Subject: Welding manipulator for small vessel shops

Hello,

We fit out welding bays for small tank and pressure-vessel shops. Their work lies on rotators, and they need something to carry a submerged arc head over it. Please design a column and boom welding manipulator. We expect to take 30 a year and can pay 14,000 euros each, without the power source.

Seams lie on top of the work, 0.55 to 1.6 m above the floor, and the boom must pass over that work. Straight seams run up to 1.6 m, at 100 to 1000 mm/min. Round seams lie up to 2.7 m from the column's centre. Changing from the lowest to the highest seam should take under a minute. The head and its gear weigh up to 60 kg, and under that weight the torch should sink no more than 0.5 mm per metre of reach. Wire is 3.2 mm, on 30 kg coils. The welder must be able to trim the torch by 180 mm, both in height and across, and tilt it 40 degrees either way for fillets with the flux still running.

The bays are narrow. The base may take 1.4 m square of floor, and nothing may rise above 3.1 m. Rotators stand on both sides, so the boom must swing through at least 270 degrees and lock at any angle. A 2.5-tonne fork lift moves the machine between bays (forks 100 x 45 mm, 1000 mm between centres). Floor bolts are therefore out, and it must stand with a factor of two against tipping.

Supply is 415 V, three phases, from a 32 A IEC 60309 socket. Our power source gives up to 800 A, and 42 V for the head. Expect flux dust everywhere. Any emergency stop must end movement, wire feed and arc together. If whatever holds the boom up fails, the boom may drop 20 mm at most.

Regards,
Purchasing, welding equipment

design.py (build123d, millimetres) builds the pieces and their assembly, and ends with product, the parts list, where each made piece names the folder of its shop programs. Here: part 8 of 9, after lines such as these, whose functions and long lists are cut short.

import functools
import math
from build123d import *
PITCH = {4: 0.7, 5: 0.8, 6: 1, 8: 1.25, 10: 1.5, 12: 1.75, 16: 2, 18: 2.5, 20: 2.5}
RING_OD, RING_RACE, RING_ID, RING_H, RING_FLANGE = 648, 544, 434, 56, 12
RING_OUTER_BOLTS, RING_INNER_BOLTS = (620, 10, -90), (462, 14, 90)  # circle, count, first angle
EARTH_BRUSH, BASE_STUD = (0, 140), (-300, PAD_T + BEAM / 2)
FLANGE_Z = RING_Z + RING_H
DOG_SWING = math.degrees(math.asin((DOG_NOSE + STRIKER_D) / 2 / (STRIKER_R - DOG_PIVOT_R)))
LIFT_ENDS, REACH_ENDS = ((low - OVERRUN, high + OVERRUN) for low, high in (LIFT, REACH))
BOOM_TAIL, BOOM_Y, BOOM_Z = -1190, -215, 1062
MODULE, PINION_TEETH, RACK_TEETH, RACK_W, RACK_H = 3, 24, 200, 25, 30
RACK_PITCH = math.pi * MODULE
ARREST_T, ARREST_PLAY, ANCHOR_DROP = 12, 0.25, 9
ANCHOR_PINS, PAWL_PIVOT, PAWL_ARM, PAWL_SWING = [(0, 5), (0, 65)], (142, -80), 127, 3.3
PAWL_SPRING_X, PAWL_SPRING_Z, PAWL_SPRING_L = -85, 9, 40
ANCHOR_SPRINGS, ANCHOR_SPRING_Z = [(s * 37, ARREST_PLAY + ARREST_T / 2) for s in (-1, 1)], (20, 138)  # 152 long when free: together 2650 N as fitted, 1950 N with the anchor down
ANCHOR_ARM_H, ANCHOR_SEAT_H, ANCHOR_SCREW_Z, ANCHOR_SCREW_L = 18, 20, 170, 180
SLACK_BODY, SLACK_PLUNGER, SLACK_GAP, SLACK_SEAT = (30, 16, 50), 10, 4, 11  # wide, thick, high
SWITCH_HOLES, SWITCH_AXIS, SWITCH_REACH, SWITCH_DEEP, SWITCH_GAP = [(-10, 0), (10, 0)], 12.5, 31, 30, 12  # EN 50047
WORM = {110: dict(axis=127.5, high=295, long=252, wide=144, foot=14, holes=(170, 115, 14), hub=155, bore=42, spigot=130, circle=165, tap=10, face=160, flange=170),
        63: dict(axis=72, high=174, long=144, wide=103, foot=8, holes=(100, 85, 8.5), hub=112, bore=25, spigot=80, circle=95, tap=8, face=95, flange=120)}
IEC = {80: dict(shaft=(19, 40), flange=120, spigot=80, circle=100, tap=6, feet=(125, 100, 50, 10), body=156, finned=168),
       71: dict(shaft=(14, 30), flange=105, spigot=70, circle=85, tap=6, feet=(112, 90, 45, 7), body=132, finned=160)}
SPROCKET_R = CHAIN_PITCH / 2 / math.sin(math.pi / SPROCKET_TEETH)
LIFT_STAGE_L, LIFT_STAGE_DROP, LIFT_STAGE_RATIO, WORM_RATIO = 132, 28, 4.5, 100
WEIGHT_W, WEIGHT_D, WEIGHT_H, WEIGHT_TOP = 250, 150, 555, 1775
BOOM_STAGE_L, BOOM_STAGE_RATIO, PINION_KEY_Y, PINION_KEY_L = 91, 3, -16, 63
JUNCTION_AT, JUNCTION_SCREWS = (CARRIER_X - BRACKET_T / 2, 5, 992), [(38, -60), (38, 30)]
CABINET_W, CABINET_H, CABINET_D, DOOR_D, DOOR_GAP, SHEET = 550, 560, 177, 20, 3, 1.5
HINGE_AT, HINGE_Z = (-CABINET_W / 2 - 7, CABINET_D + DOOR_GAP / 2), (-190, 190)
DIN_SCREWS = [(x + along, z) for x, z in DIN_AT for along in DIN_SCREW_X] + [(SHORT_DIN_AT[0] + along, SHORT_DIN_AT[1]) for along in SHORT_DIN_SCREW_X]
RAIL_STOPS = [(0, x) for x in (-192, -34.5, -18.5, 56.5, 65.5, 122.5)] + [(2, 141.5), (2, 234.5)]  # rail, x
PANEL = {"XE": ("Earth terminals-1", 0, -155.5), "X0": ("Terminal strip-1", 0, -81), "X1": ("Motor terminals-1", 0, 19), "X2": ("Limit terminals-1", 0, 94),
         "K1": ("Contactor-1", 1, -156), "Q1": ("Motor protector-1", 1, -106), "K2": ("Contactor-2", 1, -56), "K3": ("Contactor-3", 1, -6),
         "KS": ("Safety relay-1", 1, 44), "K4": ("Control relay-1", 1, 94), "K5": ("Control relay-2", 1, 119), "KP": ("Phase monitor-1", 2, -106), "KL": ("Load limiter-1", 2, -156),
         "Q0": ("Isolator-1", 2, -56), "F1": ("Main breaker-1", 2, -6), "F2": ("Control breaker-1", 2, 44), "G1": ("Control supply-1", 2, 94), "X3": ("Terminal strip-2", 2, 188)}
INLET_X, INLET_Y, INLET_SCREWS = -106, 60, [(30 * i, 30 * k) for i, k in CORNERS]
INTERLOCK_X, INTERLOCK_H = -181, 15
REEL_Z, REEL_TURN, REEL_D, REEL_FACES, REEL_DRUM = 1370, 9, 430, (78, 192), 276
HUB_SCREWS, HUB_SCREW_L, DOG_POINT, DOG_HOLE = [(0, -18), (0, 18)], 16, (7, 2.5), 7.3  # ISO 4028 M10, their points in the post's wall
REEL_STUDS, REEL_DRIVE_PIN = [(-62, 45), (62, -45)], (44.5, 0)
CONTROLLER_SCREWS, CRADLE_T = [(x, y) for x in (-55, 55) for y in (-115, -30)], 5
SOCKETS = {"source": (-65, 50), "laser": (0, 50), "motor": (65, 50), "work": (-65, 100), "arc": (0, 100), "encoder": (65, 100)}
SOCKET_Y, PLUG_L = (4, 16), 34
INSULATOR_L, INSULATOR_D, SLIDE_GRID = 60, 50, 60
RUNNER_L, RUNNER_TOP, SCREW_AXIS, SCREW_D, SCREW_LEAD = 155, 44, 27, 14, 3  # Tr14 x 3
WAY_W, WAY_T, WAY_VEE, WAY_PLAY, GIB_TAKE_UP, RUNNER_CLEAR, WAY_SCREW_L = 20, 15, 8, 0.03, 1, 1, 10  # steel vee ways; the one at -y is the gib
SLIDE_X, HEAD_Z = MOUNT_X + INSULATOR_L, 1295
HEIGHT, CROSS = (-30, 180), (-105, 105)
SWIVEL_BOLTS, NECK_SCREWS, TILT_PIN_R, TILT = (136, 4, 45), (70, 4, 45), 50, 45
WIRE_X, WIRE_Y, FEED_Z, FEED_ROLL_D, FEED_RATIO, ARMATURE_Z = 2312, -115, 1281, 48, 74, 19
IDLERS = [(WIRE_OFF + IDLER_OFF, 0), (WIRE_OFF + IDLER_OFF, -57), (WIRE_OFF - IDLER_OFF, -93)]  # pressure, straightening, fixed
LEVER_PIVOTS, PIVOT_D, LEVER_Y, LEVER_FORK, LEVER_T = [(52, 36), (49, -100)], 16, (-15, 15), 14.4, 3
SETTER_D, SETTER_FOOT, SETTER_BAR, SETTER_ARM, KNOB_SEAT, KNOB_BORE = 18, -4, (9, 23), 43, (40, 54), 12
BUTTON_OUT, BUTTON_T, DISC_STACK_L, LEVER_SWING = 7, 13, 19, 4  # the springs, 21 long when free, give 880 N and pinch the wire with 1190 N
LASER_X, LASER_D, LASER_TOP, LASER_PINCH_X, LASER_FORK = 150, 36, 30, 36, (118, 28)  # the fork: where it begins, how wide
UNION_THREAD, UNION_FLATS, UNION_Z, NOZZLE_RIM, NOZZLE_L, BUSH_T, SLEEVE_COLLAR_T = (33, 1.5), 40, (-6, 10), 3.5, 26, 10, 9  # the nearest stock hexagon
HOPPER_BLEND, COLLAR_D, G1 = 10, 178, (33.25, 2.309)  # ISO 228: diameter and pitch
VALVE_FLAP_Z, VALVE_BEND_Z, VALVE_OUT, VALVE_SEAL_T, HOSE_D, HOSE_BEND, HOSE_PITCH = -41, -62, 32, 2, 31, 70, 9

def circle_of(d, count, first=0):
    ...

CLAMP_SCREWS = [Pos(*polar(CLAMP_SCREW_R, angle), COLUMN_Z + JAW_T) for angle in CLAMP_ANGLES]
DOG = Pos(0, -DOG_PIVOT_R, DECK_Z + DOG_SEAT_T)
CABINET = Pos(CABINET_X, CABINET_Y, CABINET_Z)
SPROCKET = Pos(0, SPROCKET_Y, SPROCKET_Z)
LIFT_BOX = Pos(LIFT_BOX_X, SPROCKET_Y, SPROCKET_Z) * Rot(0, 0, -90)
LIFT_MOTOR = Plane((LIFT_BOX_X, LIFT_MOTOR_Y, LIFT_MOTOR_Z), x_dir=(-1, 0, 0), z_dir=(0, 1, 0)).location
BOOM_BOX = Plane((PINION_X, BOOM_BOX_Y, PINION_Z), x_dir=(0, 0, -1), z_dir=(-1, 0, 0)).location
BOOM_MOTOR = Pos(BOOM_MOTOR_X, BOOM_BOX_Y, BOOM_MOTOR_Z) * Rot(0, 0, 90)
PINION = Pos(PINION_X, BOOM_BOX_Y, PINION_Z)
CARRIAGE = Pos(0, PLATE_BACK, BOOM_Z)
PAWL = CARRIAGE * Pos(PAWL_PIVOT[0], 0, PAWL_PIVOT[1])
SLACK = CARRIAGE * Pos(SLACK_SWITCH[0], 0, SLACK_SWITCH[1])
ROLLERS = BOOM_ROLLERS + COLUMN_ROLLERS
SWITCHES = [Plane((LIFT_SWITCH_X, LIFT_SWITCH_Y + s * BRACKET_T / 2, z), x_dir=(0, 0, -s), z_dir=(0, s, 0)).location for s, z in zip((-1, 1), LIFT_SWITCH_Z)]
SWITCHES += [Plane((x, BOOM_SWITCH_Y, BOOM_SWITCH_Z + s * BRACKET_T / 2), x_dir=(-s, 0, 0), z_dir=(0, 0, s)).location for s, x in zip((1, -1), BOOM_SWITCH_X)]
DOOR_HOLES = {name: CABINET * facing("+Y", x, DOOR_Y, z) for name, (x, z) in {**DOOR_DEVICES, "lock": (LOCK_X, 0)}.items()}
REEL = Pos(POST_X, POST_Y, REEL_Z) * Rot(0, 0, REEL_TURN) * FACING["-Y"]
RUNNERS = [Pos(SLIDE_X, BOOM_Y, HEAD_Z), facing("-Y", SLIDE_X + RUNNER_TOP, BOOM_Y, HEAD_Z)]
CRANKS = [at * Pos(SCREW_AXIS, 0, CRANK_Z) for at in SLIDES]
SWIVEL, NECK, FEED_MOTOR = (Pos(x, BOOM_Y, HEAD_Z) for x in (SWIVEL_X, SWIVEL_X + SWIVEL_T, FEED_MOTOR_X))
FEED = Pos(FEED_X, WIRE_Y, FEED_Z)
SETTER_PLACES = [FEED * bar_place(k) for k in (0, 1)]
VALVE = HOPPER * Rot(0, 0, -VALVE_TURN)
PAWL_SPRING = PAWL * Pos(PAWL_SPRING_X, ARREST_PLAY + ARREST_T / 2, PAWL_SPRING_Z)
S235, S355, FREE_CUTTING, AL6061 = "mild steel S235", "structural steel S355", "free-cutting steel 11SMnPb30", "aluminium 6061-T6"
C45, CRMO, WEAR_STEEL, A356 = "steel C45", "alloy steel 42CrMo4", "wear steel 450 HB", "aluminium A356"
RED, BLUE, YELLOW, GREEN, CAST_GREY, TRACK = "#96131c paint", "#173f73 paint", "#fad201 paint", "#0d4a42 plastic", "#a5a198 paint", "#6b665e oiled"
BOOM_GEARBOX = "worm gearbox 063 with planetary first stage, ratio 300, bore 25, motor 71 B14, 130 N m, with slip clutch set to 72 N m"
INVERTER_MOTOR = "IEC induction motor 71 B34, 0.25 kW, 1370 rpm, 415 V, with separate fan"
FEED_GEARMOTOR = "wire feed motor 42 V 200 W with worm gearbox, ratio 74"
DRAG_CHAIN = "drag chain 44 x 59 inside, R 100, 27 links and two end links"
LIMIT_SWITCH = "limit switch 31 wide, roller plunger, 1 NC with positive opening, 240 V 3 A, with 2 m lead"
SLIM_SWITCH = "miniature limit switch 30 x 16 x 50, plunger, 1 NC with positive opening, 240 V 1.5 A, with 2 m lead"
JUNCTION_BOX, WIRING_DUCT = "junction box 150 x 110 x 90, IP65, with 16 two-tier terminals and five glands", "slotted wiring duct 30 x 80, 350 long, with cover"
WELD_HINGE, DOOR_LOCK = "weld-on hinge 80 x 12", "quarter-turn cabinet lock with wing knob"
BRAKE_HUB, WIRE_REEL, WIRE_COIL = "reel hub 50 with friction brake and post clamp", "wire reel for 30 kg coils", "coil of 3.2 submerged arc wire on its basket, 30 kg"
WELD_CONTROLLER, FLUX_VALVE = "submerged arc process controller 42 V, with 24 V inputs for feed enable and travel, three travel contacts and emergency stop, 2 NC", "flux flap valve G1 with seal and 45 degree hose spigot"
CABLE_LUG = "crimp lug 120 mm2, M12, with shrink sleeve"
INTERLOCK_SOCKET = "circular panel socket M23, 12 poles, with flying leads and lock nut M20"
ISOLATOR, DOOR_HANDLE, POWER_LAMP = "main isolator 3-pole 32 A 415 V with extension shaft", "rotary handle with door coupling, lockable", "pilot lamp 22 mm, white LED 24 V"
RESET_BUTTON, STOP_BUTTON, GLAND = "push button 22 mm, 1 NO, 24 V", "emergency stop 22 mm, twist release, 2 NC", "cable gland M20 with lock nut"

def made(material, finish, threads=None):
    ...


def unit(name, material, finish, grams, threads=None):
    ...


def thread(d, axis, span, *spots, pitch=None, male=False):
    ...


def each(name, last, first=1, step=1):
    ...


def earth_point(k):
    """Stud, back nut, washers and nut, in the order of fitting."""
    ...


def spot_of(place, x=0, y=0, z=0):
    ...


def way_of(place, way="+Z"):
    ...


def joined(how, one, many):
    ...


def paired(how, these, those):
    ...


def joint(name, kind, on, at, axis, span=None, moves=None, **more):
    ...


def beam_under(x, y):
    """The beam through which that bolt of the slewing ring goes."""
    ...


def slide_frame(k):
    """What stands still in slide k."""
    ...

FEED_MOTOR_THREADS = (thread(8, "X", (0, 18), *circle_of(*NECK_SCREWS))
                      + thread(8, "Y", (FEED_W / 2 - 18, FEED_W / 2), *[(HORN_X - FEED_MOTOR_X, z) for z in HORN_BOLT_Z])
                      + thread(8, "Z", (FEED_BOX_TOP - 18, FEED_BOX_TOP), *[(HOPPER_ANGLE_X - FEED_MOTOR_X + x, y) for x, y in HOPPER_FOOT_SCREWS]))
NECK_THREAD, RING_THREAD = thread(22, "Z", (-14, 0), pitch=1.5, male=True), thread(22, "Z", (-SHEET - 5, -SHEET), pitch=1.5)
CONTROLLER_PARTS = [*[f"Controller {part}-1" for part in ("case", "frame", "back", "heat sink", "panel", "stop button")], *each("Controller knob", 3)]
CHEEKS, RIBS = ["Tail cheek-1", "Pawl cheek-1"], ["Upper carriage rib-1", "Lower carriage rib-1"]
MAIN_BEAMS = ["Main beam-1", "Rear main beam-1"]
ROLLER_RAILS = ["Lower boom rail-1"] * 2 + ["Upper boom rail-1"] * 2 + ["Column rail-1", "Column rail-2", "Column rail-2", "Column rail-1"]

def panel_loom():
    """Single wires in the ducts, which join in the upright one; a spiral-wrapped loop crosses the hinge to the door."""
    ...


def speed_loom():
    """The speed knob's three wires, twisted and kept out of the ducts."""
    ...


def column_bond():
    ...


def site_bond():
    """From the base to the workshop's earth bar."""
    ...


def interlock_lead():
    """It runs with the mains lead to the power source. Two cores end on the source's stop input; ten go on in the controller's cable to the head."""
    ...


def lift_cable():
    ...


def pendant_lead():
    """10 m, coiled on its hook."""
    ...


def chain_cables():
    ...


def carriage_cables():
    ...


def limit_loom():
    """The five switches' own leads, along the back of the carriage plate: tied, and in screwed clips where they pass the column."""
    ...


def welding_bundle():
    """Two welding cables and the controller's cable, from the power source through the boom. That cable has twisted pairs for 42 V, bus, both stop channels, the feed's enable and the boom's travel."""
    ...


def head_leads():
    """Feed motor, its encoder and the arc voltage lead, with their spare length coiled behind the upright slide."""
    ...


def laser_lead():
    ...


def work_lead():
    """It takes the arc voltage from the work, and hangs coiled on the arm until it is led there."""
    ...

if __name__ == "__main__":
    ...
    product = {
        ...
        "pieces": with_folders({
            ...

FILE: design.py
            "Anchor guide screw": unit("socket cap screw M8 x 180, class 8.8, threaded to the head", "alloy steel", "blackened steel", 62, thread(8, "Z", (-ANCHOR_SCREW_L, -4), male=True)),
            "Pawl spring": made("spring steel", "steel"),
            "Lift switch bracket": made(S235, RED),
            "Boom switch shelf": made(S235, RED),
            "Limit switch": unit(LIMIT_SWITCH, "PA6-GF30", "black plastic", 95),
            "Limit switch plunger": unit(LIMIT_SWITCH, "stainless steel", "steel", 13),
            "Limit switch screw": {"bought": "ISO4762 M4x45"},
            "Limit switch washer": {"bought": "ISO7089 M4"},
            "Limit switch nut": {"bought": "ISO4032 M4"},
            "Slack switch": unit(SLIM_SWITCH, "PA6-GF30", "black plastic", 60),
            "Slack switch plunger": unit(SLIM_SWITCH, "stainless steel", "steel", 7),
            "Slack switch screw": {"bought": "ISO4762 M4x20"},
            "Chain carrier": made(S235, RED),
            "Carrier bolt": {"bought": "ISO4017 M8x20"},
            "Junction box": unit(JUNCTION_BOX, "PC", "light grey plastic", 500, thread(6, "X", (-12, 0), *JUNCTION_SCREWS)),
            "Junction box lid": unit(JUNCTION_BOX, "PC", "light grey plastic", 100),
            "Junction box screw": {"bought": "ISO4017 M6x16"},
            "Adjuster plate": made(S235, RED),
            "Adjuster washer": {"bought": "ISO7089 M10"},
            "Adjuster bolt": {"bought": "ISO4017 M10x30"},
            "Boom gearbox": unit(BOOM_GEARBOX, "aluminium", "aluminium", 4400, thread(8, "Y", (37, 53), *circle_of(WORM[63]["circle"], 4, 45))),
            "Boom worm wheel": unit(BOOM_GEARBOX, "cast iron and bronze", "steel", 2000),
            "Boom worm": unit(BOOM_GEARBOX, "case-hardening steel", "steel", 650),
            "Boom first stage": unit(BOOM_GEARBOX, "aluminium", "aluminium", 1700),
            "Boom input pinion": unit(BOOM_GEARBOX, "case-hardening steel", "steel", 110),
            "Boom gearbox screw": {"bought": "ISO4762 M8x30"},
            "Boom motor": unit(INVERTER_MOTOR, "aluminium", "#3d4248 paint", 6400, thread(6, "Z", (0, 14), *circle_of(IEC[71]["circle"], 4, 45))),
            "Rating plate": unit(INVERTER_MOTOR, "aluminium", "aluminium", 5),
            "Boom terminal lid": unit(INVERTER_MOTOR, "aluminium", "#3d4248 paint", 100),
            "Boom motor shaft": unit(INVERTER_MOTOR, "steel", "steel", 2000),
            "Motor steady": made(S235, RED),
            "Steady washer": {"bought": "ISO7089 M6"},
            "Steady bolt": {"bought": "ISO4017 M6x30"},
            "Steady nut bar": made(S235, "zinc steel"),
            "Pinion shaft": made(C45, "steel"),
            "Pinion key": unit("parallel key DIN 6885 A 8 x 7 x 63", C45, "steel", 27),
            "Boom": made(S355, RED),
            "Upper boom rail": made(S355, TRACK),
            "Lower boom rail": made(S355, TRACK),
            "Tail cap": made(S235, RED),
            "Tail grommet": made("rubber EPDM", "black rubber"),
            "Cable clamp base": made(AL6061, "aluminium"),
            "Cable clamp cap": made(AL6061, "aluminium"),
            "Cable clamp screw": {"bought": "ISO4762 M6x60", "finish": "zinc steel"},
            "Exit grommet": unit("rubber grommet for a 54 mm hole, 54 x 46, 8 mm panel", "rubber EPDM", "black rubber", 14),
            "Nose plate": made(S235, RED),
            "Rack": unit("straight rack module 3, 25 x 30, 200 teeth, drilled for M8", C45, "steel", 9600),
            "Rack screw": {"bought": "ISO4762 M8x25"},
            "Chain tray": made(S235, RED),
            "Tray gusset": made(S235, RED),
            "Tray shelf": made(S235, RED),
            "Cabinet bar": made(S235, RED),
            "Cable chain": unit(DRAG_CHAIN, "PA6-GF30", "black plastic", 2900),
            "Cable chain end": unit(DRAG_CHAIN, "PA6-GF30", "black plastic", 100),
            "Cable chain screw": {"bought": "ISO4762 M6x12"},
            "Tray side guide": made(S235, "zinc steel"),
            "Side guide bolt": {"bought": "ISO4017 M6x10"},
            "Cabinet": made("steel DC01", RED),
            "Cabinet door": made("steel DC01", RED),
            "Door seal": unit("edge seal, sponge EPDM, 2.2 m", "rubber EPDM", "black rubber", 70),
            "Hinge pin leaf": unit(WELD_HINGE, S235, RED, 48),
            "Hinge socket leaf": unit(WELD_HINGE, S235, RED, 34),
            "Door lock": unit(DOOR_LOCK, "zinc", "chrome", 42, NECK_THREAD),
            "Door lock nut": unit(DOOR_LOCK, "zinc", "zinc steel", 10, RING_THREAD),
            "Door lock spindle": unit(DOOR_LOCK, "zinc", "chrome", 42, thread(5, "Z", (-37, -25))),
            "Door lock tongue": unit(DOOR_LOCK, "steel", "zinc steel", 36),
            "Tongue screw": {"bought": "ISO4017 M5x12"},
            "Lock keeper": made(S235, RED),
            "Isolator handle": unit(DOOR_HANDLE, "PA6-GF30", "yellow plastic", 60, NECK_THREAD),
            "Door coupling": unit(DOOR_HANDLE, "PA6-GF30", "grey plastic", 30, RING_THREAD),
            "Isolator": unit(ISOLATOR, "PA6-GF30", "grey plastic", 190),
            "Isolator shaft": unit(ISOLATOR, "steel", "zinc steel", 37),
            "Power lamp": unit(POWER_LAMP, "PA6", "white plastic", 12, NECK_THREAD),
            "Lamp holder": unit(POWER_LAMP, "PA6", "grey plastic", 30, RING_THREAD),
            "Reset button": unit(RESET_BUTTON, "PA6", "blue plastic", 12, NECK_THREAD),
            "Reset contacts": unit(RESET_BUTTON, "PA6", "grey plastic", 30, RING_THREAD),
            "Emergency stop": unit(STOP_BUTTON, "PA6", "red plastic", 28, NECK_THREAD),
            "Emergency stop contacts": unit(STOP_BUTTON, "PA6", "grey plastic", 30, RING_THREAD),
            "Cable gland": unit(GLAND, "PA6", "black plastic", 11, thread(20, "Z", (-9, 0), pitch=1.5, male=True)),
            "Gland nut": unit(GLAND, "PA6", "black plastic", 2, thread(20, "Z", (-SHEET - 5, -SHEET), pitch=1.5)),
            "Mains inlet": unit("panel plug IEC 60309, 32 A 415 V, 3P+E", "PA6", "red plastic", 160, thread(5, "Z", (0, 10), *INLET_SCREWS)),
            "Inlet screw": {"bought": "ISO4017 M5x10"},
            "Mounting plate": made("galvanised steel DX51D", "zinc steel"),
            "Mounting spacer": unit("spacer sleeve 16 x 8.4 x 10", "steel", "zinc steel", 11),
            "Cabinet bolt": {"bought": "ISO4017 M8x35"},
            "DIN rail": unit("DIN rail 35 x 7.5, 330 long", "steel", "zinc steel", 110),
            "Short DIN rail": unit("DIN rail 35 x 7.5, 100 long", "steel", "zinc steel", 33),
            "Panel screw": {"bought": "ISO4762 M4x6"},
            "Rail stop": unit("screw end stop for 35 mm rail", "PA6", "grey plastic", 12),
            "Main breaker": unit("circuit breaker 3-pole D6 400 V", "PA6", "light grey plastic", 360),
            "Control breaker": unit("circuit breaker 2-pole C2 400 V", "PA6", "light grey plastic", 240),
            "Motor protector": unit("motor protection switch 1.6 to 2.5 A, 400 V", "PA6", "light grey plastic", 280),
            "Control supply": unit("rail power supply, two phases 400 V to 24 V 3.75 A 90 W, current limited", "PC", "grey plastic", 340),
            "Contactor": unit("motor contactor 4 kW, 3 poles and 1 NC, 24 V DC coil", "PA6", "light grey plastic", 480),
            "Safety relay": unit("two-channel emergency stop relay with monitored reset, 24 V DC, 4 NO", "PA6", "yellow plastic", 180),
            "Phase monitor": unit("phase sequence and phase loss relay, 415 V, 1 changeover", "PA6", "light grey plastic", 110),
            "Load limiter": unit("hoist load limiter by active power, 415 V 5 A, latching, 1 changeover", "PA6", "light grey plastic", 250),
            "Interlock socket": unit(INTERLOCK_SOCKET, "zinc", "zinc steel", 45, thread(23, "Z", (3, INTERLOCK_H), pitch=1, male=True) + thread(20, "Z", (-9, 0), pitch=1.5, male=True)),
            "Interlock socket nut": unit(INTERLOCK_SOCKET, "brass", "zinc steel", 10, thread(20, "Z", (-SHEET - 5, -SHEET), pitch=1.5)),
            "Interlock plug": unit("circular plug M23, 12 poles, coded insert", "zinc", "black plastic", 60, thread(23, "Z", (-8, 0), pitch=1)),
            "Control relay": unit("plug-in relay on its socket, 2 changeover 8 A, 24 V DC coil", "PA6", "blue plastic", 60),
            "Earth terminals": unit("row of 8 earth terminals 6 mm2, bonded to their rail", "PA6", "green plastic", 175),
            "Terminal strip": unit("row of 14 rail terminals 4 mm2, with plug-in bridges", "PA6", "grey plastic", 140),
            "Motor terminals": unit("row of 11 rail terminals 4 mm2, three of them earth", "PA6", "grey plastic", 125),
            "Limit terminals": unit("row of 8 rail terminals 4 mm2", "PA6", "grey plastic", 80),
            "Wiring duct": unit(WIRING_DUCT, "PVC", "grey plastic", 85),
            "Upright duct": unit(WIRING_DUCT, "PVC", "grey plastic", 80),
            "Duct cover": unit(WIRING_DUCT, "PVC", "grey plastic", 26),
            "Tie mount": unit("adhesive cable tie mount 19 x 19", "PA6", "black plastic", 1),
            "Loom clip": unit("cable P-clip 12, steel band 12 wide, plastic coated, for M4", "steel", "black plastic", 4),
            "Lead clip": unit("cable P-clip 5, steel band 12 wide, plastic coated, for M4", "steel", "black plastic", 2.5),
            "Clip screw": {"bought": "ISO4762 M4x10"},
            "Tie bridge": made(S235, RED),
            "Lead hook": made(S235, RED),
            "Boom inverter": unit("vector inverter drive 0.37 kW, 415 V, 1.5 A, with safe torque off, overtorque trip, fault relay and run output", "PC-ABS", "dark grey plastic", 1400),
            "Inverter screw": {"bought": "ISO4762 M4x10"},
            "Pendant holster": made("steel DC01", RED),
            "Pendant": unit("control pendant 24 V, five buttons, speed knob, emergency stop, 10 m lead", "PP", "yellow plastic", 750),
            "Reel post": made(S235, "black paint"),
            "Reel post cap": unit("ribbed tube end cap 33.7 x 4", "LDPE", "black plastic", 5),
            "Reel post plate": made(S235, "black paint"),
            "Reel post washer": {"bought": "ISO7089 M10"},
            "Reel post bolt": {"bought": "ISO4017 M10x16"},

            "Hub spindle": unit(BRAKE_HUB, "steel", "black paint", 1300, thread(10, "Z", (-26, -16), *HUB_SCREWS)),
            "Hub set screw": unit("dog point set screw ISO 4028 M10x16", "steel", "blackened steel", 6, thread(10, "Z", (0, HUB_SCREW_L - DOG_POINT[1]), male=True)),
            "Brake hub": unit(BRAKE_HUB, "PA6-GF30", "black plastic", 350),
            "Hub latch": unit(BRAKE_HUB, "PA6", "red plastic", 10),
            "Reel body": unit(WIRE_REEL, "PC", "clear", 1300, thread(10, "Z", (REEL_FACES[1], REEL_FACES[1] + 24), *REEL_STUDS, male=True)),
            "Reel cheek": unit("loose cheek for a 30 kg wire reel", "PC", "clear", 450),
            "Reel wing nut": {"bought": "DIN315 M10"},
            "Wire coil": unit(WIRE_COIL, "steel", "copper", 29000),
            "Coil basket": unit(WIRE_COIL, "steel", "copper", 380),
            "Conduit angle": made(S235, RED),
            "Conduit angle bolt": {"bought": "ISO4017 M8x12"},
            "Stay spacer": made(S235, RED),
            "Short conduit stay": made(S235, RED),
            "Tall conduit stay": made(S235, RED),
            "Stay bolt": {"bought": "ISO4017 M8x35"},
            "Conduit clamp half": unit("pipe clamp half DIN 3015-1, 15 mm", "PP", GREEN, 13),
            "Conduit clamp screw": {"bought": "ISO4762 M6x35", "finish": "zinc steel"},
            "Conduit inlet": made("brass C360", "brass"),
            "Conduit end": unit("wire conduit 15 x 5, rubber on a steel liner", "rubber", "black rubber", 45),
            "Arm clamp half": unit("pipe clamp half DIN 3015-1, 30 mm", "PP", GREEN, 32),
            "Arm clamp screw": {"bought": "ISO4762 M6x50", "finish": "zinc steel"},
            "Controller arm": made(S235, "zinc steel"),
            "Arm cap": unit("ribbed tube end cap 30 x 3", "LDPE", "black plastic", 4),
            "Arm collar": made(S235, "zinc steel"),
            "Cradle web": made(S235, "zinc steel"),
            "Cradle plate": made(S235, "zinc steel"),
            "Controller case": unit(WELD_CONTROLLER, "steel", YELLOW, 2800, thread(6, "Z", (0, 12), *CONTROLLER_SCREWS)),
            "Controller frame": unit(WELD_CONTROLLER, "aluminium", "black paint", 700),
            "Controller back": unit(WELD_CONTROLLER, "steel", "zinc steel", 600, thread(23, "Y", SOCKET_Y, *SOCKETS.values(), pitch=1, male=True)),
            "Controller heat sink": unit(WELD_CONTROLLER, "aluminium", "black paint", 400),
            "Controller knob": unit(WELD_CONTROLLER, "PA6", "black plastic", 12),
            "Controller plug": unit("circular plug M23, 19 poles, coded insert", "zinc", "black plastic", 60, thread(23, "Z", (-8, 0), pitch=1)),
            "Controller panel": unit(WELD_CONTROLLER, "PC", "light grey plastic", 600),
            "Controller stop button": unit(WELD_CONTROLLER, "PA6", "red plastic", 40),
            "Controller screw": {"bought": "ISO4017 M6x12"},
            "Head mount": made(S355, RED),
            "Head mount washer": {"bought": "ISO7089 M12"},
            "Head mount bolt": {"bought": "ISO4017 M12x35"},
            "Insulator": unit("standoff insulator 50 x 60, M10 inserts", "BMC", "white plastic", 240, thread(10, "Z", (0, 20)) + thread(10, "Z", (INSULATOR_L - 20, INSULATOR_L))),
            "Insulator bolt": {"bought": "ISO4017 M10x30"},
            "Slide body": made(AL6061, "#34353a anodised"),
            "Slide runner": made("cast iron", "blackened steel"),
            "Slide way": made(C45, "blackened steel"),
            "Gib screw": unit("flat point set screw M6 x 10, self-locking by a polyamide patch to DIN 267-28", "alloy steel", "blackened steel", 1.5, thread(6, "Z", (-WAY_SCREW_L, 0), male=True)),
            "Way wiper": made("felt", "dark grey felt"),
            "Lead nut": made("bronze CuSn12", "bronze"),
            "Slide fixing screw": {"bought": "ISO10642 M10x25"},
            "Slide cap": made(AL6061, "#55544f paint"),
            "Crank cap": made(AL6061, "#8d8b86 anodised"),
            "Screw bush": unit("plain bush ISO 3547, 10 x 12 x 8", "phosphor bronze", "brass", 2.5),
            "Slide cap screw": {"bought": "ISO4762 M6x25", "finish": "zinc steel"},
            "Crank cap screw": {"bought": "ISO4762 M6x16"},
            "Thrust spacer": unit("spacer sleeve 10 x 5.3 x 3", "steel", "zinc steel", 1.3),
            "Thrust block": made(AL6061, "aluminium"),
            "Thrust block screw": {"bought": "ISO4762 M5x20"},
            "Lead screw": made(C45, "steel"),
            "Crank spring washer": {**unit("disc spring DIN 2093 B 20 x 10.2 x 0.8", "spring steel", "blackened steel", 1.5), "flexible": True},
            "Thrust bearing": unit("needle thrust bearing 10 x 24, cage of 2 between two washers of 2.75", "bearing steel 100Cr6", "steel", 19),
            "Crank hub": made(FREE_CUTTING, "zinc steel"),
            "Crank pin": {"bought": "ISO2338 3x18"},
            "Crank arm": made(S235, "zinc steel"),
            "Crank grip": unit("taper grip 22 x 45, push-on, bore 8", "PA6", "black plastic", 14),
            "Swivel base": made(S235, "zinc steel"),
            "Swivel base screw": {"bought": "ISO10642 M10x35"},
            "Swivel stop pin": {"bought": "ISO2338 6x16"},
            "Swivel ring": made(S235, "zinc steel"),
            "Swivel bolt": {"bought": "ISO4017 M8x25"},
            "Swivel neck": made(AL6061, "aluminium"),
            "Swivel neck screw": {"bought": "ISO4762 M8x30"},
            "Feed motor": unit(FEED_GEARMOTOR, "aluminium", CAST_GREY, 7500, FEED_MOTOR_THREADS),
            "Brush cover": unit(FEED_GEARMOTOR, "steel", "zinc steel", 50),
            "Feed motor armature": unit(FEED_GEARMOTOR, "steel", "steel", 2200),
            "Feed shaft": unit(FEED_GEARMOTOR, "steel", "steel", 560, thread(10, "Y", (5, 28), male=True)),
            "Feed roll": made("tool steel O1", "blackened steel"),
            "Feed roll knob": unit("lobed knob 50, M10, long neck", "PA6", "black plastic", 42, thread(10, "Z", (0, 25))),
            "Feed body": made(A356, CAST_GREY),
            "Feed body bolt": {"bought": "ISO4017 M8x100"},
            "Feed body nut": {"bought": "ISO4032 M8"},
            "Pressure lever": made(AL6061, CAST_GREY),
            "Pressure button": made(C45, "steel"),
            "Pressure spring": unit("36 disc springs DIN 2093 A 10 x 5.2 x 0.5, twelve nests of three in series, free length 21", "spring steel", "blackened steel", 8),
            "Straightening lever": made(S235, "zinc steel"),
            "Pivot sleeve": made("brass C360", "brass"),
            "Pivot bolt": {"bought": "ISO4017 M12x50"},
            "Idler roller": made("tool steel O1", "blackened steel"),
            "Idler inner ring": {"bought": "BEARING 608"},
            "Idler outer ring": {"bought": "BEARING 608", "finish": "blackened steel"},
            "Idler pin": {"bought": "ISO2338 8x30"},
            "Short idler spacer": unit("spacer sleeve 12 x 8.2 x 3.5", "steel", "zinc steel", 1.7),
            "Long idler spacer": unit("spacer sleeve 12 x 8.2 x 8", "steel", "zinc steel", 3.8),
            "Idler washer": unit("turned countersunk washer for M8", "steel", "zinc steel", 4),
            "Idler screw": {"bought": "ISO10642 M8x40", "finish": "zinc steel"},
            "Setter bar": made(S235, "blackened steel", thread(SETTER_D, "X", SETTER_BAR)),
            "Setter bar screw": {"bought": "ISO4017 M10x45"},
            "Pressure screw": made("brass C360", "brass", thread(SETTER_D, "Z", (BUTTON_OUT, KNOB_SEAT[0]), male=True)),
            "Setting screw": made(FREE_CUTTING, "zinc steel", thread(SETTER_D, "Z", (1, SETTER_BAR[1] + 4), male=True)),
            "Setting knob": unit("lobed knob 50, press-on, bore 12", "PA6", "black plastic", 36),
            "Feed guard": made("steel DC01", YELLOW),
            "Feed guard screw": {"bought": "ISO4762 M6x12", "finish": "zinc steel"},
            "Current plate": made("copper", "copper"),
            "Contact block": made("brass C360", "brass"),
            "Contact block screw": {"bought": "ISO4762 M6x30"},
            "Contact cap": made("brass CC754S", "brass"),
            "Contact cap washer": {"bought": "ISO7089 M6"},
            "Contact cap screw": {"bought": "ISO4762 M6x35", "finish": "zinc steel"},
            "Contact sleeve": made("brass C360", "brass"),
            "Welding cable lug": unit(CABLE_LUG, "copper", "zinc steel", 58),
            "Lug sleeve": unit(CABLE_LUG, "LDPE", "black plastic", 3),
            "Lug washer": {"bought": "ISO7089 M12"},
            "Lug bolt": {"bought": "ISO4017 M12x30"},
            "Lug nut": {"bought": "ISO4032 M12"},
            "Contact tube": made("copper", "copper"),
            "Contact tip": unit("contact tip M12 for 3.2 wire", "copper", "copper", 38, thread(12, "Z", (0, 12), male=True)),
            "Torch collar": made("phenolic laminate", "black plastic"),
            "Laser arm": made("phenolic laminate", "black plastic"),
            "Laser arm screw": {"bought": "ISO4762 M6x55", "finish": "blackened steel"},
            "Laser arm nut": {"bought": "ISO4032 M6"},
            "Laser arm washer": {"bought": "ISO7089 M6"},
            "Laser pointer": unit("laser pointer 24 V 1 mW with M12 socket", "aluminium", "black paint", 175, thread(12, "Z", (LASER_TOP - 9, LASER_TOP), pitch=1, male=True)),
            "Laser plug": unit("circular plug M12, 4 poles", "TPE", "black plastic", 10, thread(12, "Z", (-8, 0), pitch=1)),
            "Pointer block": made("phenolic laminate", "black plastic"),
            "Pointer block screw": {"bought": "ISO4026 M6x12"},
            "Pointer bar": made(AL6061, "aluminium"),
            "Pointer bar screw": {"bought": "ISO10642 M4x25", "finish": "zinc steel"},
            "Seam pointer": made("stainless steel 304", "stainless steel"),
            "Pointer spring": unit("close-wound spring 9 x 2 x 52 with one eye", "spring steel", "blackened steel", 14),
            "Pointer screw": {"bought": "ISO4762 M5x12", "finish": "zinc steel"},
            "Flux sleeve": made("stainless steel 304", "stainless steel", thread(UNION_THREAD[0], "Z", (0, 15), pitch=UNION_THREAD[1], male=True)),
            "Flux branch": made("stainless steel 304", "stainless steel"),
            "Sleeve bush": made("phenolic laminate", "black plastic"),
            "Sleeve collar": made("stainless steel 303", "stainless steel"),
            "Sleeve screw": unit("wing screw DIN 316 M5 x 10", "steel", "zinc steel", 5, thread(5, "Z", (-10, 0), male=True)),
            "Flux nozzle": made("copper", "copper"),
            "Union nut": made("stainless steel 303", "stainless steel", thread(UNION_THREAD[0], "Z", (-1, UNION_Z[1]), pitch=UNION_THREAD[1])),
            "Flux hopper": made(A356, "#7d786e paint", thread(G1[0], "Z", (0, 12), pitch=G1[1])),
            "Hopper lid": made("acetal (POM)", "black plastic"),
            "Hopper shoe": made("steel DC01", "zinc steel"),
            "Hopper screw": {"bought": "ISO4762 M6x12"},
            "Hopper rail": made("steel DC01", "zinc steel"),
            "Hopper disc": made(S235, "zinc steel"),
            "Hopper angle": made("G10 laminate", "#cfe0d2 plastic"),
            "Hopper angle screw": {"bought": "ISO4017 M8x20"},
            "Hopper foot screw": {"bought": "ISO4762 M8x25", "finish": "zinc steel"},
            "Flux valve": unit(FLUX_VALVE, "aluminium", CAST_GREY, 260, thread(G1[0], "Z", (0, 11), pitch=G1[1], male=True)),
            "Flux valve seal": unit(FLUX_VALVE, "rubber EPDM", "black rubber", 1),
            "Flux valve flap": unit(FLUX_VALVE, "steel", "zinc steel", 30),
            "Flux hose": {**unit("flux hose for 25 spigots, wire reinforced", "silicone", "#e6e8e2 plastic", 110), "tube": HOSE_D},
            "Hose ferrule": unit("crimp ferrule for 31 hose", "aluminium", "aluminium", 24),
            "Hose clip": unit("worm drive hose clip 25 to 40", "steel", "zinc steel", 14),
            "Horn web": made(S235, RED),
            "Horn rib": made(S235, RED),
            "Horn pad": made("phenolic laminate", "#5a3c2a plastic"),
            "Horn washer": {"bought": "ISO7089 M8"},
            "Horn bolt": {"bought": "ISO4017 M8x20"},
        }),
        "bodies": {
            "base": [*MAIN_BEAMS, *each("Cross beam", 2), *each("Bearer beam", 2), *each("Trimmer beam", 2), *each("Foot pad", 4), "Deck-1", *each("Fork tube", 2), "Ring seat-1", *each("Levelling screw", 4),
                "Slewing outer ring-1", *each("Grease nipple", 2), *each("Outer ring bolt", 10), *each("Outer ring nut", 10), "Earth brush holder-1",
                *earth_point(1), "Slew dog seat-1", "Shoulder pin-4", *each("Slew dog stop", 2), *each("Clamp post", 3), *each("Clamp heel", 3), *each("Jaw pin", 6), *each("Clamp jaw", 3)],
            "column": ["Slewing inner ring-1", *each("Inner ring washer", 14), *each("Inner ring bolt", 14), "Column flange-1", "Column-1", *each("Column rail", 2), "Column cap-1", "Front lifting lug-1",
                "Rear lifting lug-1", *each("Safety rack", 2), "Slew striker-1", *earth_point(2), *each("Limit cam", 2), *each("Cam screw", 4), *each("End stop", 2), *each("End stop screw", 4), "Head plate-1",
                *each("Head plate washer", 12), *each("Head plate bolt", 6), *each("Head plate nut", 6), "Motor shelf-1", "Shelf gusset-1", "Bearing riser-1", "Lift gearbox-1",
                "Hatch cover-1", *each("Hatch screw", 4), "Parking block-1", "Transit washer-1", "Transit bolt-1", "Interlock socket-1", "Interlock socket nut-1", "Interlock plug-1", "Short DIN rail-1",
                *each("Lift gearbox plug", 2), "Lift gearbox cover-1", *each("Lift gearbox seal", 2), "Lift first stage-1", *each("Lift gearbox bolt", 2), *each("Lift gearbox screw", 2),
                *each("Lift gearbox nut", 2), *each("Gearbox nut plate", 2), "Lift motor-1", *each("Motor bolt", 4), *each("Shelf bolt", 4), *each("Hexagon nut", 4), "Pillow block-1",
                "Sprocket hood-1", *each("Pillow block bolt", 2), "Lift chain-1", "Chain tray-1", "Tray gusset-1", "Tray shelf-1", *each("Cabinet bar", 3),
                "Cable chain-1", *each("Cable chain screw", 2), "Tray side guide-1", *each("Side guide bolt", 2), "Cabinet-1", "Door seal-1", *each("Hinge pin leaf", 2), "Lock keeper-1", *each("Cable gland", 4),
                *each("Gland nut", 4), "Mains inlet-1", *each("Inlet screw", 4), "Mounting plate-1", *each("Mounting spacer", 4), *each("Cabinet bolt", 4),
                *each("Hexagon nut", 10, 7), *each("DIN rail", 3), *each("Panel screw", len(DIN_SCREWS)), *each("Rail stop", len(RAIL_STOPS)), *[copy for copy, *_ in PANEL.values()], "Isolator shaft-1",
                *each("Wiring duct", 3), "Upright duct-1", *each("Duct cover", 4), *each("Panel screw", 16, 9), "Boom inverter-1", *each("Inverter screw", 2), "Pendant holster-1",
                "Pendant-1", "Lead hook-1", "Lift terminal lid-1", *each("Tie bridge", 3), "Tie mount-1", "Tie mount-14", *earth_point(4), *earth_point(6), *earth_point(7)],
            "boom": [*each("Limit cam", 4, 3), *each("Cam screw", 8, 5), *each("End stop", 4, 3), *each("End stop screw", 8, 5), "Boom-1", "Upper boom rail-1",
                "Lower boom rail-1", "Tail cap-1", "Tail grommet-1", "Cable clamp base-1", "Cable clamp cap-1", *each("Cable clamp screw", 2),
                     "Exit grommet-1", "Nose plate-1", "Rack-1", *each("Rack screw", 10), "Reel post-1", *each("Reel post cap", 2), "Reel post plate-1",
                *each("Reel post washer", 4), *each("Reel post bolt", 4),
                "Hub spindle-1", *each("Hub set screw", 2), "Conduit angle-1", *each("Conduit angle bolt", 2), *each("Stay spacer", 2), "Short conduit stay-1",
                "Tall conduit stay-1", *each("Stay bolt", 4), *each("Conduit clamp half", 10), *each("Conduit clamp screw", 10), "Conduit end-1", "Conduit inlet-1", *each("Arm clamp half", 4),
                *each("Arm clamp screw", 4), "Controller arm-1", *each("Arm cap", 2), "Arm collar-1", "Cradle web-1", "Cradle plate-1", *CONTROLLER_PARTS,
                *each("Controller screw", 4), *each("Controller plug", 6), *each("Tie mount", 13, 10), "Head mount-1", *each("Head mount washer", 4), *each("Head mount bolt", 4),
                *each("Insulator", 4), *each("Insulator bolt", 4), *slide_frame(1)],
            "sprocket": ["Lift worm wheel-1", "Sprocket shaft-1", "Lift key-1", "Sprocket key-1", "Sprocket-1", "Sprocket set screw-1", "Shaft washer-1",
                "Shaft end screw-1", "Pillow block insert-1", *each("Insert set screw", 2)],
            "lift worm": ["Lift worm-1"],
            "lift rotor": ["Lift input pinion-1", "Lift motor shaft-1"],
            "pinion": ["Shaft washer-2", "Shaft end screw-2", "Boom worm wheel-1", "Pinion shaft-1", "Pinion key-1"],
            "anchor": ["Chain bolt-1", "Chain bolt nut-1", "Chain anchor-1", *each("Anchor guide screw", 2), *each("Hexagon nut", 6, 5)],
            "counterweight": ["Chain bolt-2", "Chain bolt nut-2", "Counterweight-1", "Weight hanger-1", *each("Hanger bolt", 2), *each("Guide pad", 16)],
            "carriage": ["Carriage plate-1", *each("Boom roller boss", 4), *CHEEKS, *RIBS, *each("Boom roller axle", 4), *each("Column roller axle", 4),
                *each("Roller bearing inner ring", 16), *each("Bearing spacer", 8), *each("Roller washer", 8), *each("Roller screw", 8), *each("Axle washer", 8),
                *each("Axle bolt", 8), "Stop foot plate-1", "Stop foot lug-1", "Stop foot-1", *each("Stop foot bolt", 2),
                *each("Foot lug screw", 2), *each("Foot rest screw", 2), *each("Shoulder pin", 3), "Spring block-1",
                "Slack switch-1", *each("Slack switch screw", 2), *each("Limit switch washer", 8), *each("Limit switch nut", 8), "Cable chain end-1", *each("Cable chain screw", 4, 3),
                "Pawl spring-1", "Lift switch bracket-1", "Boom switch shelf-1", *each("Limit switch", 4), *each("Limit switch screw", 8), "Chain carrier-1",
                *each("Carrier bolt", 2), "Junction box-1", *each("Junction box screw", 2), "Adjuster plate-1", *each("Adjuster bolt", 3), "Boom gearbox-1",
                "Boom first stage-1", *each("Boom gearbox screw", 4), "Boom motor-1", "Rating plate-1", *each("Motor bolt", 8, 5), "Motor steady-1", *each("Steady bolt", 4),
                *each("Steady washer", 4), *each("Steady nut bar", 2), *each("Adjuster washer", 3), *earth_point(3), "Junction box lid-1", "Boom terminal lid-1", *each("Tie mount", 8, 5),
                         *each("Loom clip", 4), "Lead clip-1", *each("Clip screw", 5), *each("Anchor spring seat", 2), *each("Anchor spring", 2)],
            "earth brush": ["Earth brush-1"],
            "slew dog": ["Slew dog-1"],
            "pawl": ["Pawl-1", "Pawl tooth-1"],
            "limit 1": ["Limit switch plunger-1"],
            "limit 2": ["Limit switch plunger-2"],
            "limit 3": ["Limit switch plunger-3"],
            "limit 4": ["Limit switch plunger-4"],
            "slack switch": ["Slack switch plunger-1"],
            "boom worm": ["Boom worm-1"],
            "boom rotor": ["Boom input pinion-1", "Boom motor shaft-1"],
            "door": ["Cabinet door-1", *each("Hinge socket leaf", 2), "Door lock-1", "Door lock nut-1", "Isolator handle-1", "Door coupling-1", "Power lamp-1", "Lamp holder-1",
                "Reset button-1", "Reset contacts-1", "Emergency stop-1", "Emergency stop contacts-1", *each("Tie mount", 4, 2), *earth_point(5)],
            "door lock": ["Door lock spindle-1", "Door lock tongue-1", "Tongue screw-1"],
            "reel": ["Brake hub-1", "Hub latch-1", "Reel body-1", "Reel cheek-1", *each("Reel wing nut", 2), "Wire coil-1", "Coil basket-1"],
            "head": [*each("Conduit clamp half", 12, 11), *each("Conduit clamp screw", 12, 11), "Swivel neck-1", *each("Swivel neck screw", 4), "Feed motor-1",
                *each("Brush cover", 2), "Feed body-1", "Feed body bolt-1", "Feed body nut-1", *each("Pivot sleeve", 2), *each("Pivot bolt", 2),
                "Idler inner ring-3", "Short idler spacer-3", "Long idler spacer-3", "Idler washer-1", "Idler screw-1", *each("Setter bar", 2), *each("Setter bar screw", 2),
                "Feed guard-1", *each("Feed guard screw", 2), "Current plate-1", "Contact block-1", *each("Contact block screw", 4), "Contact cap-1", *each("Contact cap washer", 2),
                *each("Contact cap screw", 2), "Contact sleeve-1", *each("Welding cable lug", 2), *each("Lug sleeve", 2), "Lug washer-1", "Lug bolt-1", "Lug nut-1",
                "Contact tube-1", "Contact tip-1", "Torch collar-1", "Laser arm-1", "Laser arm screw-1", "Laser arm nut-1", *each("Laser arm washer", 2), "Laser pointer-1", "Laser plug-1",
                "Tie mount-9", "Pointer block-1", "Pointer block screw-1", "Pointer bar-1", *each("Pointer bar screw", 2), "Seam pointer-1", "Pointer spring-1", "Pointer screw-1",
                "Flux sleeve-1", "Flux branch-1", "Sleeve bush-1", "Sleeve collar-1", "Sleeve screw-1", "Flux nozzle-1", "Union nut-1", "Flux hopper-1",
                "Hopper lid-1", "Hopper shoe-1", *each("Hopper screw", 4), "Hopper rail-1", "Hopper disc-1", "Hopper angle-1", *each("Hopper angle screw", 2), *each("Hopper foot screw", 2),
                "Flux valve-1", "Flux valve seal-1", "Flux hose-1", "Hose ferrule-1", "Hose clip-1", "Horn web-1", "Horn rib-1", "Horn pad-1", *each("Horn washer", 2), *each("Horn bolt", 2)],
            "height runner": ["Slide runner-1", "Lead nut-1", *each("Way wiper", 4), *slide_frame(2)],
            "cross runner": ["Slide runner-2", "Lead nut-2", *each("Way wiper", 8, 5), "Swivel base-1", *each("Swivel base screw", 4), "Swivel stop pin-1", "Swivel ring-1", *each("Swivel bolt", 4)],
            "height crank": ["Lead screw-1", "Thrust bearing-3", "Crank hub-1", "Crank pin-1", "Crank pin-3", "Crank arm-1", "Crank grip-1"],
            "cross crank": ["Lead screw-2", "Thrust bearing-4", "Crank hub-2", "Crank pin-2", "Crank pin-4", "Crank arm-2", "Crank grip-2"],
            "feed rotor": ["Feed motor armature-1"],
            "feed roll": ["Feed shaft-1", "Feed roll-1", "Feed roll knob-1"],
            "pressure screw": ["Pressure screw-1", "Setting knob-1", "Pressure button-1", "Pressure spring-1"],
            "pressure lever": ["Pressure lever-1", "Idler pin-1", "Idler inner ring-1", *each("Short idler spacer", 2)],
            "straightening lever": ["Straightening lever-1", "Idler pin-2", "Idler inner ring-2", *each("Long idler spacer", 2)],
            "straightening screw": ["Setting screw-1", "Setting knob-2"],
            "flux flap": ["Flux valve flap-1"],
            **{f"slew clamp {k}": [f"Clamp screw-{k}", f"Tommy bar-{k}", *each("Tommy bar nut", 2 * k, 2 * k - 1)] for k in (1, 2, 3)},
            **{f"roller {k}": [f"Vee roller-{k}", *each("Roller bearing outer ring", 2 * k, 2 * k - 1)] for k in range(1, 9)},
            **{f"idler {k}": [f"Idler roller-{k}", f"Idler outer ring-{k}"] for k in (1, 2, 3)},
        },
        "joins": [
            # MAG fillet welds
            *[[cross, main, "weld"] for cross in each("Cross beam", 2) + each("Bearer beam", 2) for main in MAIN_BEAMS],
            *[[trimmer, bearer, "weld"] for trimmer in each("Trimmer beam", 2) for bearer in each("Bearer beam", 2)],
            *paired("weld", each("Outer ring nut", 10), [beam_under(*spot) for spot in circle_of(*RING_OUTER_BOLTS)]),
            *joined("weld", "Rear main beam-1", each("Foot pad", 2)), *joined("weld", "Main beam-1", each("Foot pad", 4, 3)),
            *joined("weld", "Deck-1", [*MAIN_BEAMS, *each("Cross beam", 2), *each("Bearer beam", 2), *each("Trimmer beam", 2), *each("Fork tube", 2), "Ring seat-1", "Slew dog seat-1", *each("Slew dog stop", 2), *each("Clamp post", 3), *each("Clamp heel", 3)]),
            *joined("weld", "Column-1", ["Column flange-1", *each("Column rail", 2), "Column cap-1", "Front lifting lug-1", "Rear lifting lug-1", *each("Safety rack", 2), "Chain tray-1", *each("Cabinet bar", 3)]), ["Slew striker-1", "Column flange-1", "weld"],
            *joined("weld", "Tray gusset-1", ["Chain tray-1", "Tray shelf-1"]),
            *joined("weld", "Head plate-1", ["Motor shelf-1", "Bearing riser-1"]), ["Shelf gusset-1", "Motor shelf-1", "weld"],
            *joined("weld", "Carriage plate-1", [*each("Boom roller boss", 4), *CHEEKS, *RIBS, "Spring block-1", *each("Anchor spring seat", 2), "Lift switch bracket-1", "Boom switch shelf-1", "Motor steady-1"]),
            ["Stop foot lug-1", "Stop foot plate-1", "weld"], ["Arm collar-1", "Controller arm-1", "weld"], ["Pawl tooth-1", "Pawl-1", "weld"], ["Reel post-1", "Reel post plate-1", "weld"],
            *joined("weld", "Boom-1", ["Upper boom rail-1", "Lower boom rail-1", "Tail cap-1", "Nose plate-1"]),
            *joined("weld", "Cradle web-1", ["Controller arm-1", "Cradle plate-1"]), ["Horn rib-1", "Horn web-1", "weld"],
            # Stud welds
            *paired("weld", each("Earth stud", 7), ["Rear main beam-1", "Column-1", "Chain carrier-1", "Cabinet-1", "Cabinet door-1", "Cabinet-1", "Cabinet-1"]),
            *joined("weld", "Chain tray-1", each("Tie bridge", 3)), ["Lead hook-1", "Cabinet-1", "weld"],
            # TIG welds
            *joined("weld", "Cabinet-1", [*each("Hinge pin leaf", 2), "Lock keeper-1", "Pendant holster-1"]), *joined("weld", "Cabinet door-1", each("Hinge socket leaf", 2)), ["Flux branch-1", "Flux sleeve-1", "weld"],
            *[[f"Jaw pin-{k}", f"Clamp heel-{(k + 1) // 2}", "press"] for k in range(1, 7)], *joined("press", "Counterweight-1", each("Guide pad", 16)),
            *[[f"Roller bearing outer ring-{k}", f"Vee roller-{(k + 1) // 2}", "press"] for k in range(1, 17)],
            *joined("press", "Reel post-1", each("Reel post cap", 2)), *joined("press", "Controller arm-1", each("Arm cap", 2)), *paired("press", each("Screw bush", 4), each("Slide cap", 2) + each("Crank cap", 2)),
            *paired("press", each("Lead nut", 2), each("Slide runner", 2)),
            *paired("press", each("Crank arm", 2), each("Crank hub", 2)), *paired("press", each("Crank pin", 4), each("Crank hub", 2) * 2), *paired("press", each("Crank grip", 2), each("Crank arm", 2)),
            *paired("press", each("Idler pin", 2), ["Pressure lever-1", "Straightening lever-1"]), ["Swivel stop pin-1", "Swivel base-1", "press"],
            *paired("press", each("Idler outer ring", 3), each("Idler roller", 3)), *paired("press", each("Setting knob", 2), ["Pressure screw-1", "Setting screw-1"]),
            ["Seam pointer-1", "Pointer spring-1", "press"], *joined("press", "Sleeve bush-1", ["Flux sleeve-1", "Sleeve collar-1"]), *joined("press", "Flux hose-1", ["Flux valve-1", "Flux branch-1"]),
            ["Conduit inlet-1", "Conduit end-1", "crimp"], ["Conduit clamp half-2", "Conduit end-1", "clamp"], ["Hose ferrule-1", "Flux hose-1", "crimp"], ["Hose clip-1", "Flux hose-1", "clamp"],
            ["Feed body-1", "Feed motor-1", "clamp"], ["Contact sleeve-1", "Contact tube-1", "clamp"],
            *joined("clamp", "Laser arm-1", ["Contact tube-1", "Laser pointer-1"]), *joined("clamp", "Controller arm-1", each("Arm clamp half", 4, 2, 2)),
            *[[copy, "Short DIN rail-1" if tag in ("KP", "KL") else f"DIN rail-{rail + 1}", "snap"] for tag, (copy, rail, _) in PANEL.items()],
            *[[f"Rail stop-{k}", f"DIN rail-{rail + 1}", "snap"] for k, (rail, _) in enumerate(RAIL_STOPS, 1)],
            *paired("glue", each("Tie mount", 14), ["Cabinet-1"] + ["Cabinet door-1"] * 3 + ["Carriage plate-1"] * 4 + ["Feed motor-1"] + ["Slide body-1"] * 4 + ["Column-1"]),
            ["Tail grommet-1", "Boom-1", "glue"], ["Exit grommet-1", "Boom-1", "snap"], ["Door seal-1", "Cabinet-1", "glue"],
            *joined("glue", "Chain anchor-1", each("Anchor guide screw", 2)),  # thread adhesive
            ["Hopper shoe-1", "Hopper rail-1", "rests"], ["Hopper lid-1", "Flux hopper-1", "rests"], ["Pendant-1", "Pendant holster-1", "rests"],
        ],
        "joints": [
            *[joint(f"slew clamp {k}", "screw", "base", spot_of(at), "+Z", (0, 180), pitch=PITCH[16]) for k, at in enumerate(CLAMP_SCREWS, 1)],
            joint("slew", "hinge", "base", (0, 0, FLANGE_Z - RING_H / 2), "+Z", (-180, 180), moves="column", holds_by=["Clamp jaw-1", "Column flange-1"], after={f"slew clamp {k}": 180 for k in (1, 2, 3)}),
            joint("earth brush", "slide", "base", (*EARTH_BRUSH, FLANGE_Z - 25), "+Z", (-6, 6)),
            joint("slew dog", "hinge", "base", spot_of(DOG, z=ARREST_T / 2), "+Z", (-DOG_SWING, DOG_SWING)),
            joint("lift", "slide", "column", (0, 0, BOOM_Z), "+Z", LIFT_ENDS, moves="carriage"),
            joint("reach", "slide", "carriage", (0, BOOM_Y, BOOM_Z), "+X", REACH_ENDS, moves="boom"),
            joint("sprocket", "hinge", "column", spot_of(SPROCKET), "+X"),
            joint("lift worm", "hinge", "column", spot_of(LIFT_BOX, z=110), "+Y"),
            joint("lift rotor", "hinge", "column", spot_of(LIFT_MOTOR), "+Y"),
            joint("counterweight", "slide", "column", (0, 0, WEIGHT_TOP - WEIGHT_H / 2), "-Z", LIFT_ENDS),
            joint("pinion", "hinge", "carriage", spot_of(PINION), "+Y"),
            joint("boom worm", "hinge", "carriage", spot_of(BOOM_BOX, z=63), "+Z"),
            joint("boom rotor", "hinge", "carriage", spot_of(BOOM_MOTOR), "+Z"),
            *[joint(f"roller {k}", "hinge", "carriage", spot_of(at), "+Y") for k, at in enumerate(ROLLERS, 1)],
            joint("anchor", "slide", "carriage", spot_of(CARRIAGE, 0, ARREST_T / 2, 25), "+Z", (-ANCHOR_DROP, 0), holds_by="load"),
            joint("pawl", "hinge", "carriage", spot_of(PAWL, 0, ARREST_T / 2), "-Y", (0, PAWL_SWING)),
            *[joint(f"limit {k}", "slide", "carriage", spot_of(at, 0, 8, SWITCH_AXIS), way_of(at, "-Y"), (0, 7)) for k, at in enumerate(SWITCHES, 1)],
            joint("slack switch", "slide", "carriage", spot_of(SLACK, 0, SLACK_BODY[1] / 2, -7), "-Z", (0, 6)),
            joint("door", "hinge", "column", spot_of(CABINET, *HINGE_AT), "+Z", (0, 180), holds_by="hand", after={"door lock": 90}),
            joint("door lock", "hinge", "door", spot_of(DOOR_HOLES["lock"]), "+Y", (0, 90), holds_by=["Door lock-1", "Door lock spindle-1"]),
            joint("reel", "hinge", "boom", spot_of(REEL, z=100), way_of(REEL), holds_by=["Hub spindle-1", "Brake hub-1"]),
            joint("torch height", "slide", "boom", spot_of(RUNNERS[0], SCREW_AXIS), "+Z", HEIGHT, moves="height runner"),
            joint("height crank", "hinge", "boom", spot_of(CRANKS[0]), "-Z", [360 * end / SCREW_LEAD for end in HEIGHT], holds_by=["Crank spring washer-1", "Thrust bearing-3"]),
            joint("torch cross", "slide", "height runner", spot_of(RUNNERS[1], SCREW_AXIS), "-Y", CROSS, moves="cross runner"),
            joint("cross crank", "hinge", "height runner", spot_of(CRANKS[1]), "+Y", [360 * end / SCREW_LEAD for end in CROSS], holds_by=["Crank spring washer-2", "Thrust bearing-4"]),
            joint("head tilt", "hinge", "cross runner", spot_of(NECK), "+X", (-TILT, TILT), moves="head", holds_by=["Swivel ring-1", "Swivel neck-1"]),
            joint("wire feed", "hinge", "head", spot_of(FEED), "+Y", moves="feed roll"),
            joint("feed rotor", "hinge", "head", spot_of(FEED_MOTOR, 90, 0, ARMATURE_Z), "+X"),
            *[joint(f"{name} lever", "hinge", "head", spot_of(FEED, x, 0, z), axis, (0, LEVER_SWING), holds_by="load", after={f"{name} screw": 720})
              for name, (x, z), axis in zip(("pressure", "straightening"), LEVER_PIVOTS, ("-Y", "+Y"))],
            *[joint(f"idler {k}", "hinge", on, spot_of(FEED, x, 0, z), "+Y") for k, on, (x, z) in zip((1, 2, 3), ("pressure lever", "straightening lever", "head"), IDLERS)],
            *[joint(name, "screw", "head", spot_of(at, 20), way_of(at, "+X"), (0, 720), pitch=PITCH[SETTER_D]) for name, at in zip(("pressure screw", "straightening screw"), SETTER_PLACES)],
            joint("flux flap", "hinge", "head", spot_of(VALVE, z=VALVE_FLAP_Z), way_of(VALVE, "+Y"), (0, 90), holds_by=["Flux valve-1", "Flux valve flap-1"]),
        ],
        "stops": [
            *[{"joint": "lift", "at": end, "between": ["Pawl cheek-1", f"End stop-{k}"]} for k, end in enumerate(LIFT_ENDS, 1)],
            *[{"joint": "reach", "at": end, "between": [f"End stop-{k}", "Upper carriage rib-1"]} for k, end in enumerate(REACH_ENDS, 3)],
            *[{"joint": name, "at": end, "between": [f"Slide runner-{k}", f"{cap}-{k}"]}
              for k, name, span in ((1, "torch height", HEIGHT), (2, "torch cross", CROSS)) for cap, end in zip(("Slide cap", "Crank cap"), span)],
            *[{"joint": "head tilt", "at": end, "between": ["Swivel neck-1", "Swivel stop pin-1"]} for end in (-TILT, TILT)],
            *[{"joint": "anchor", "at": end, "between": ["Chain anchor-1", "Shoulder pin-1"]} for end in (-ANCHOR_DROP, 0)],
            *[{"joint": "slew dog", "at": end, "between": ["Slew dog-1", f"Slew dog stop-{k}"]} for k, end in enumerate((-DOG_SWING, DOG_SWING), 1)],
        ],
        "couples": [
            {"follows": "sprocket", "drive": "lift", "ratio": -math.degrees(1 / SPROCKET_R), "between": ["Sprocket-1", "Chain anchor-1"], "belt": "Lift chain-1"},
            {"follows": "counterweight", "drive": "sprocket", "ratio": -math.radians(SPROCKET_R), "between": ["Weight hanger-1", "Sprocket-1"], "belt": "Lift chain-1"},
            {"follows": "lift worm", "drive": "sprocket", "ratio": WORM_RATIO, "between": ["Lift worm-1", "Lift worm wheel-1"], "unit": True},
            {"follows": "lift rotor", "drive": "lift worm", "ratio": -LIFT_STAGE_RATIO, "between": ["Lift input pinion-1", "Lift worm-1"], "unit": True},
            {"follows": "pinion", "drive": "reach", "ratio": 360 / (PINION_TEETH * RACK_PITCH), "between": ["Pinion shaft-1", "Rack-1"]},
            {"follows": "boom worm", "drive": "pinion", "ratio": WORM_RATIO, "between": ["Boom worm-1", "Boom worm wheel-1"], "unit": True},
            {"follows": "boom rotor", "drive": "boom worm", "ratio": BOOM_STAGE_RATIO, "between": ["Boom input pinion-1", "Boom worm-1"], "unit": True},
            *[{"follows": f"roller {k}", "drive": "reach" if k <= 4 else "lift", "between": [f"Vee roller-{k}", rail], "friction": True} for k, rail in enumerate(ROLLER_RAILS, 1)],
            {"follows": "torch height", "drive": "height crank", "ratio": SCREW_LEAD / 360, "between": ["Lead nut-1", "Lead screw-1"]},
            {"follows": "torch cross", "drive": "cross crank", "ratio": SCREW_LEAD / 360, "between": ["Lead nut-2", "Lead screw-2"]},
            {"follows": "feed rotor", "drive": "wire feed", "ratio": FEED_RATIO, "between": ["Feed motor armature-1", "Feed shaft-1"], "unit": True},
        ],

        "followers": [{"joint": "pawl", "between": ["Pawl-1", "Chain anchor-1"], "toward": 1}, {"joint": "earth brush", "between": ["Earth brush-1", "Column flange-1"], "toward": 1},
                      {"joint": "slew dog", "between": ["Slew dog-1", "Slew striker-1"], "pushed": True},
                      {"joint": "slack switch", "between": ["Slack switch plunger-1", "Chain anchor-1"], "toward": -1},
                      *[{"joint": f"limit {k}", "between": [f"Limit switch plunger-{k}", f"Limit cam-{k}"], "toward": -1} for k in (1, 2, 3, 4)]],
        "springs": [{"copy": "Pawl spring-1", "from": ["pawl", spot_of(PAWL_SPRING)], "to": ["carriage", spot_of(PAWL_SPRING, z=PAWL_SPRING_L)]},
                    *[{"copy": f"Anchor spring-{k}", "from": ["anchor", spot_of(CARRIAGE, *spot, ANCHOR_SPRING_Z[0])], "to": ["carriage", spot_of(CARRIAGE, *spot, ANCHOR_SPRING_Z[1])]}
                      for k, spot in enumerate(ANCHOR_SPRINGS, 1)]],
        "drives": [
            # 700 N m at the sprocket's radius; 1400 rpm / 450 gives 2 m/min
            {"joint": "lift", "by": ["Lift motor-1", "Lift motor shaft-1"], "rated": 6700, "peak": 9500, "speed": 33, "brake": True},
            # The gearbox bears 3600 N; the inverter trips at 1500 N and the clutch slips at 2000 N; 50 to 1200 mm/min from 2.4 to 58 Hz
            {"joint": "reach", "by": ["Boom motor-1", "Boom motor shaft-1"], "rated": 1500, "peak": 2000, "speed": 20, "brake": False},
            # 4 m of wire a minute
            {"joint": "wire feed", "by": ["Feed motor-1", "Feed motor armature-1"], "rated": 30, "peak": 45, "speed": 160, "brake": False},
        ],
        "tools": [{"on": "Head mount-1", "at": [WIRE_X, BOOM_Y, HEAD_Z], "payload_kg": 70}, {"on": "Reel post-1", "at": spot_of(REEL), "payload_kg": 30}],
        # Supplies: 415 V, three phases and earth, 3.5 A, from a 32 A IEC 60309 plug by isolator Q0 to breaker F1; 24 V 3.75 A from G1, behind breaker F2;
        #   42 V 6 A and up to 800 A of welding current from a separate power source, by the welding bundle through the boom.
        # Lift motor with its brake rectifier, 1.9 A: main contactor K1, protector Q1, load limiter KL, contactors K2 and K3; 4 x 1.5 cable up the column.
        #   Phase monitor KP drops the safety relay on a lost or swapped phase; KL cuts the upward run at the rated 6700 N, the slack switch the downward run.
        # Boom motor, 0.8 A: K1 and the inverter; its fan, 0.1 A: F2; both by the carriage power cable in the chain and the junction box.
        #   The inverter trips at 1500 N of thrust and does not restart by itself; its relay and run output go to the welding controller by socket XW.
        # Four limit switches and the slack switch, 24 V: in the coil circuits of K2 to K5, by the junction box and the carriage control cable.
        # Reset and all three emergency stops (door, pendant, welding controller), 24 V: safety relay KS, which drops K1, the inverter's torque, the pendant's supply,
        #   the wire feed's enable and the power source's output; by socket XW, the interlock lead and the controller's cable. The door opens only with Q0 off.
        # Earth, 6 mm2: inlet, cabinet, and from there the column and, through the cable chain, the carriage; the base by the brush and its own stud.
        # Feed motor, 42 V 5 A, its encoder, the laser and both arc voltage leads: welding controller.
        "harnesses": [panel_loom(), speed_loom(), site_bond(), column_bond(), interlock_lead(), lift_cable(), pendant_lead(), *chain_cables(), *carriage_cables(), limit_loom(),
                      welding_bundle(), head_leads(), laser_lead(), work_lead()],
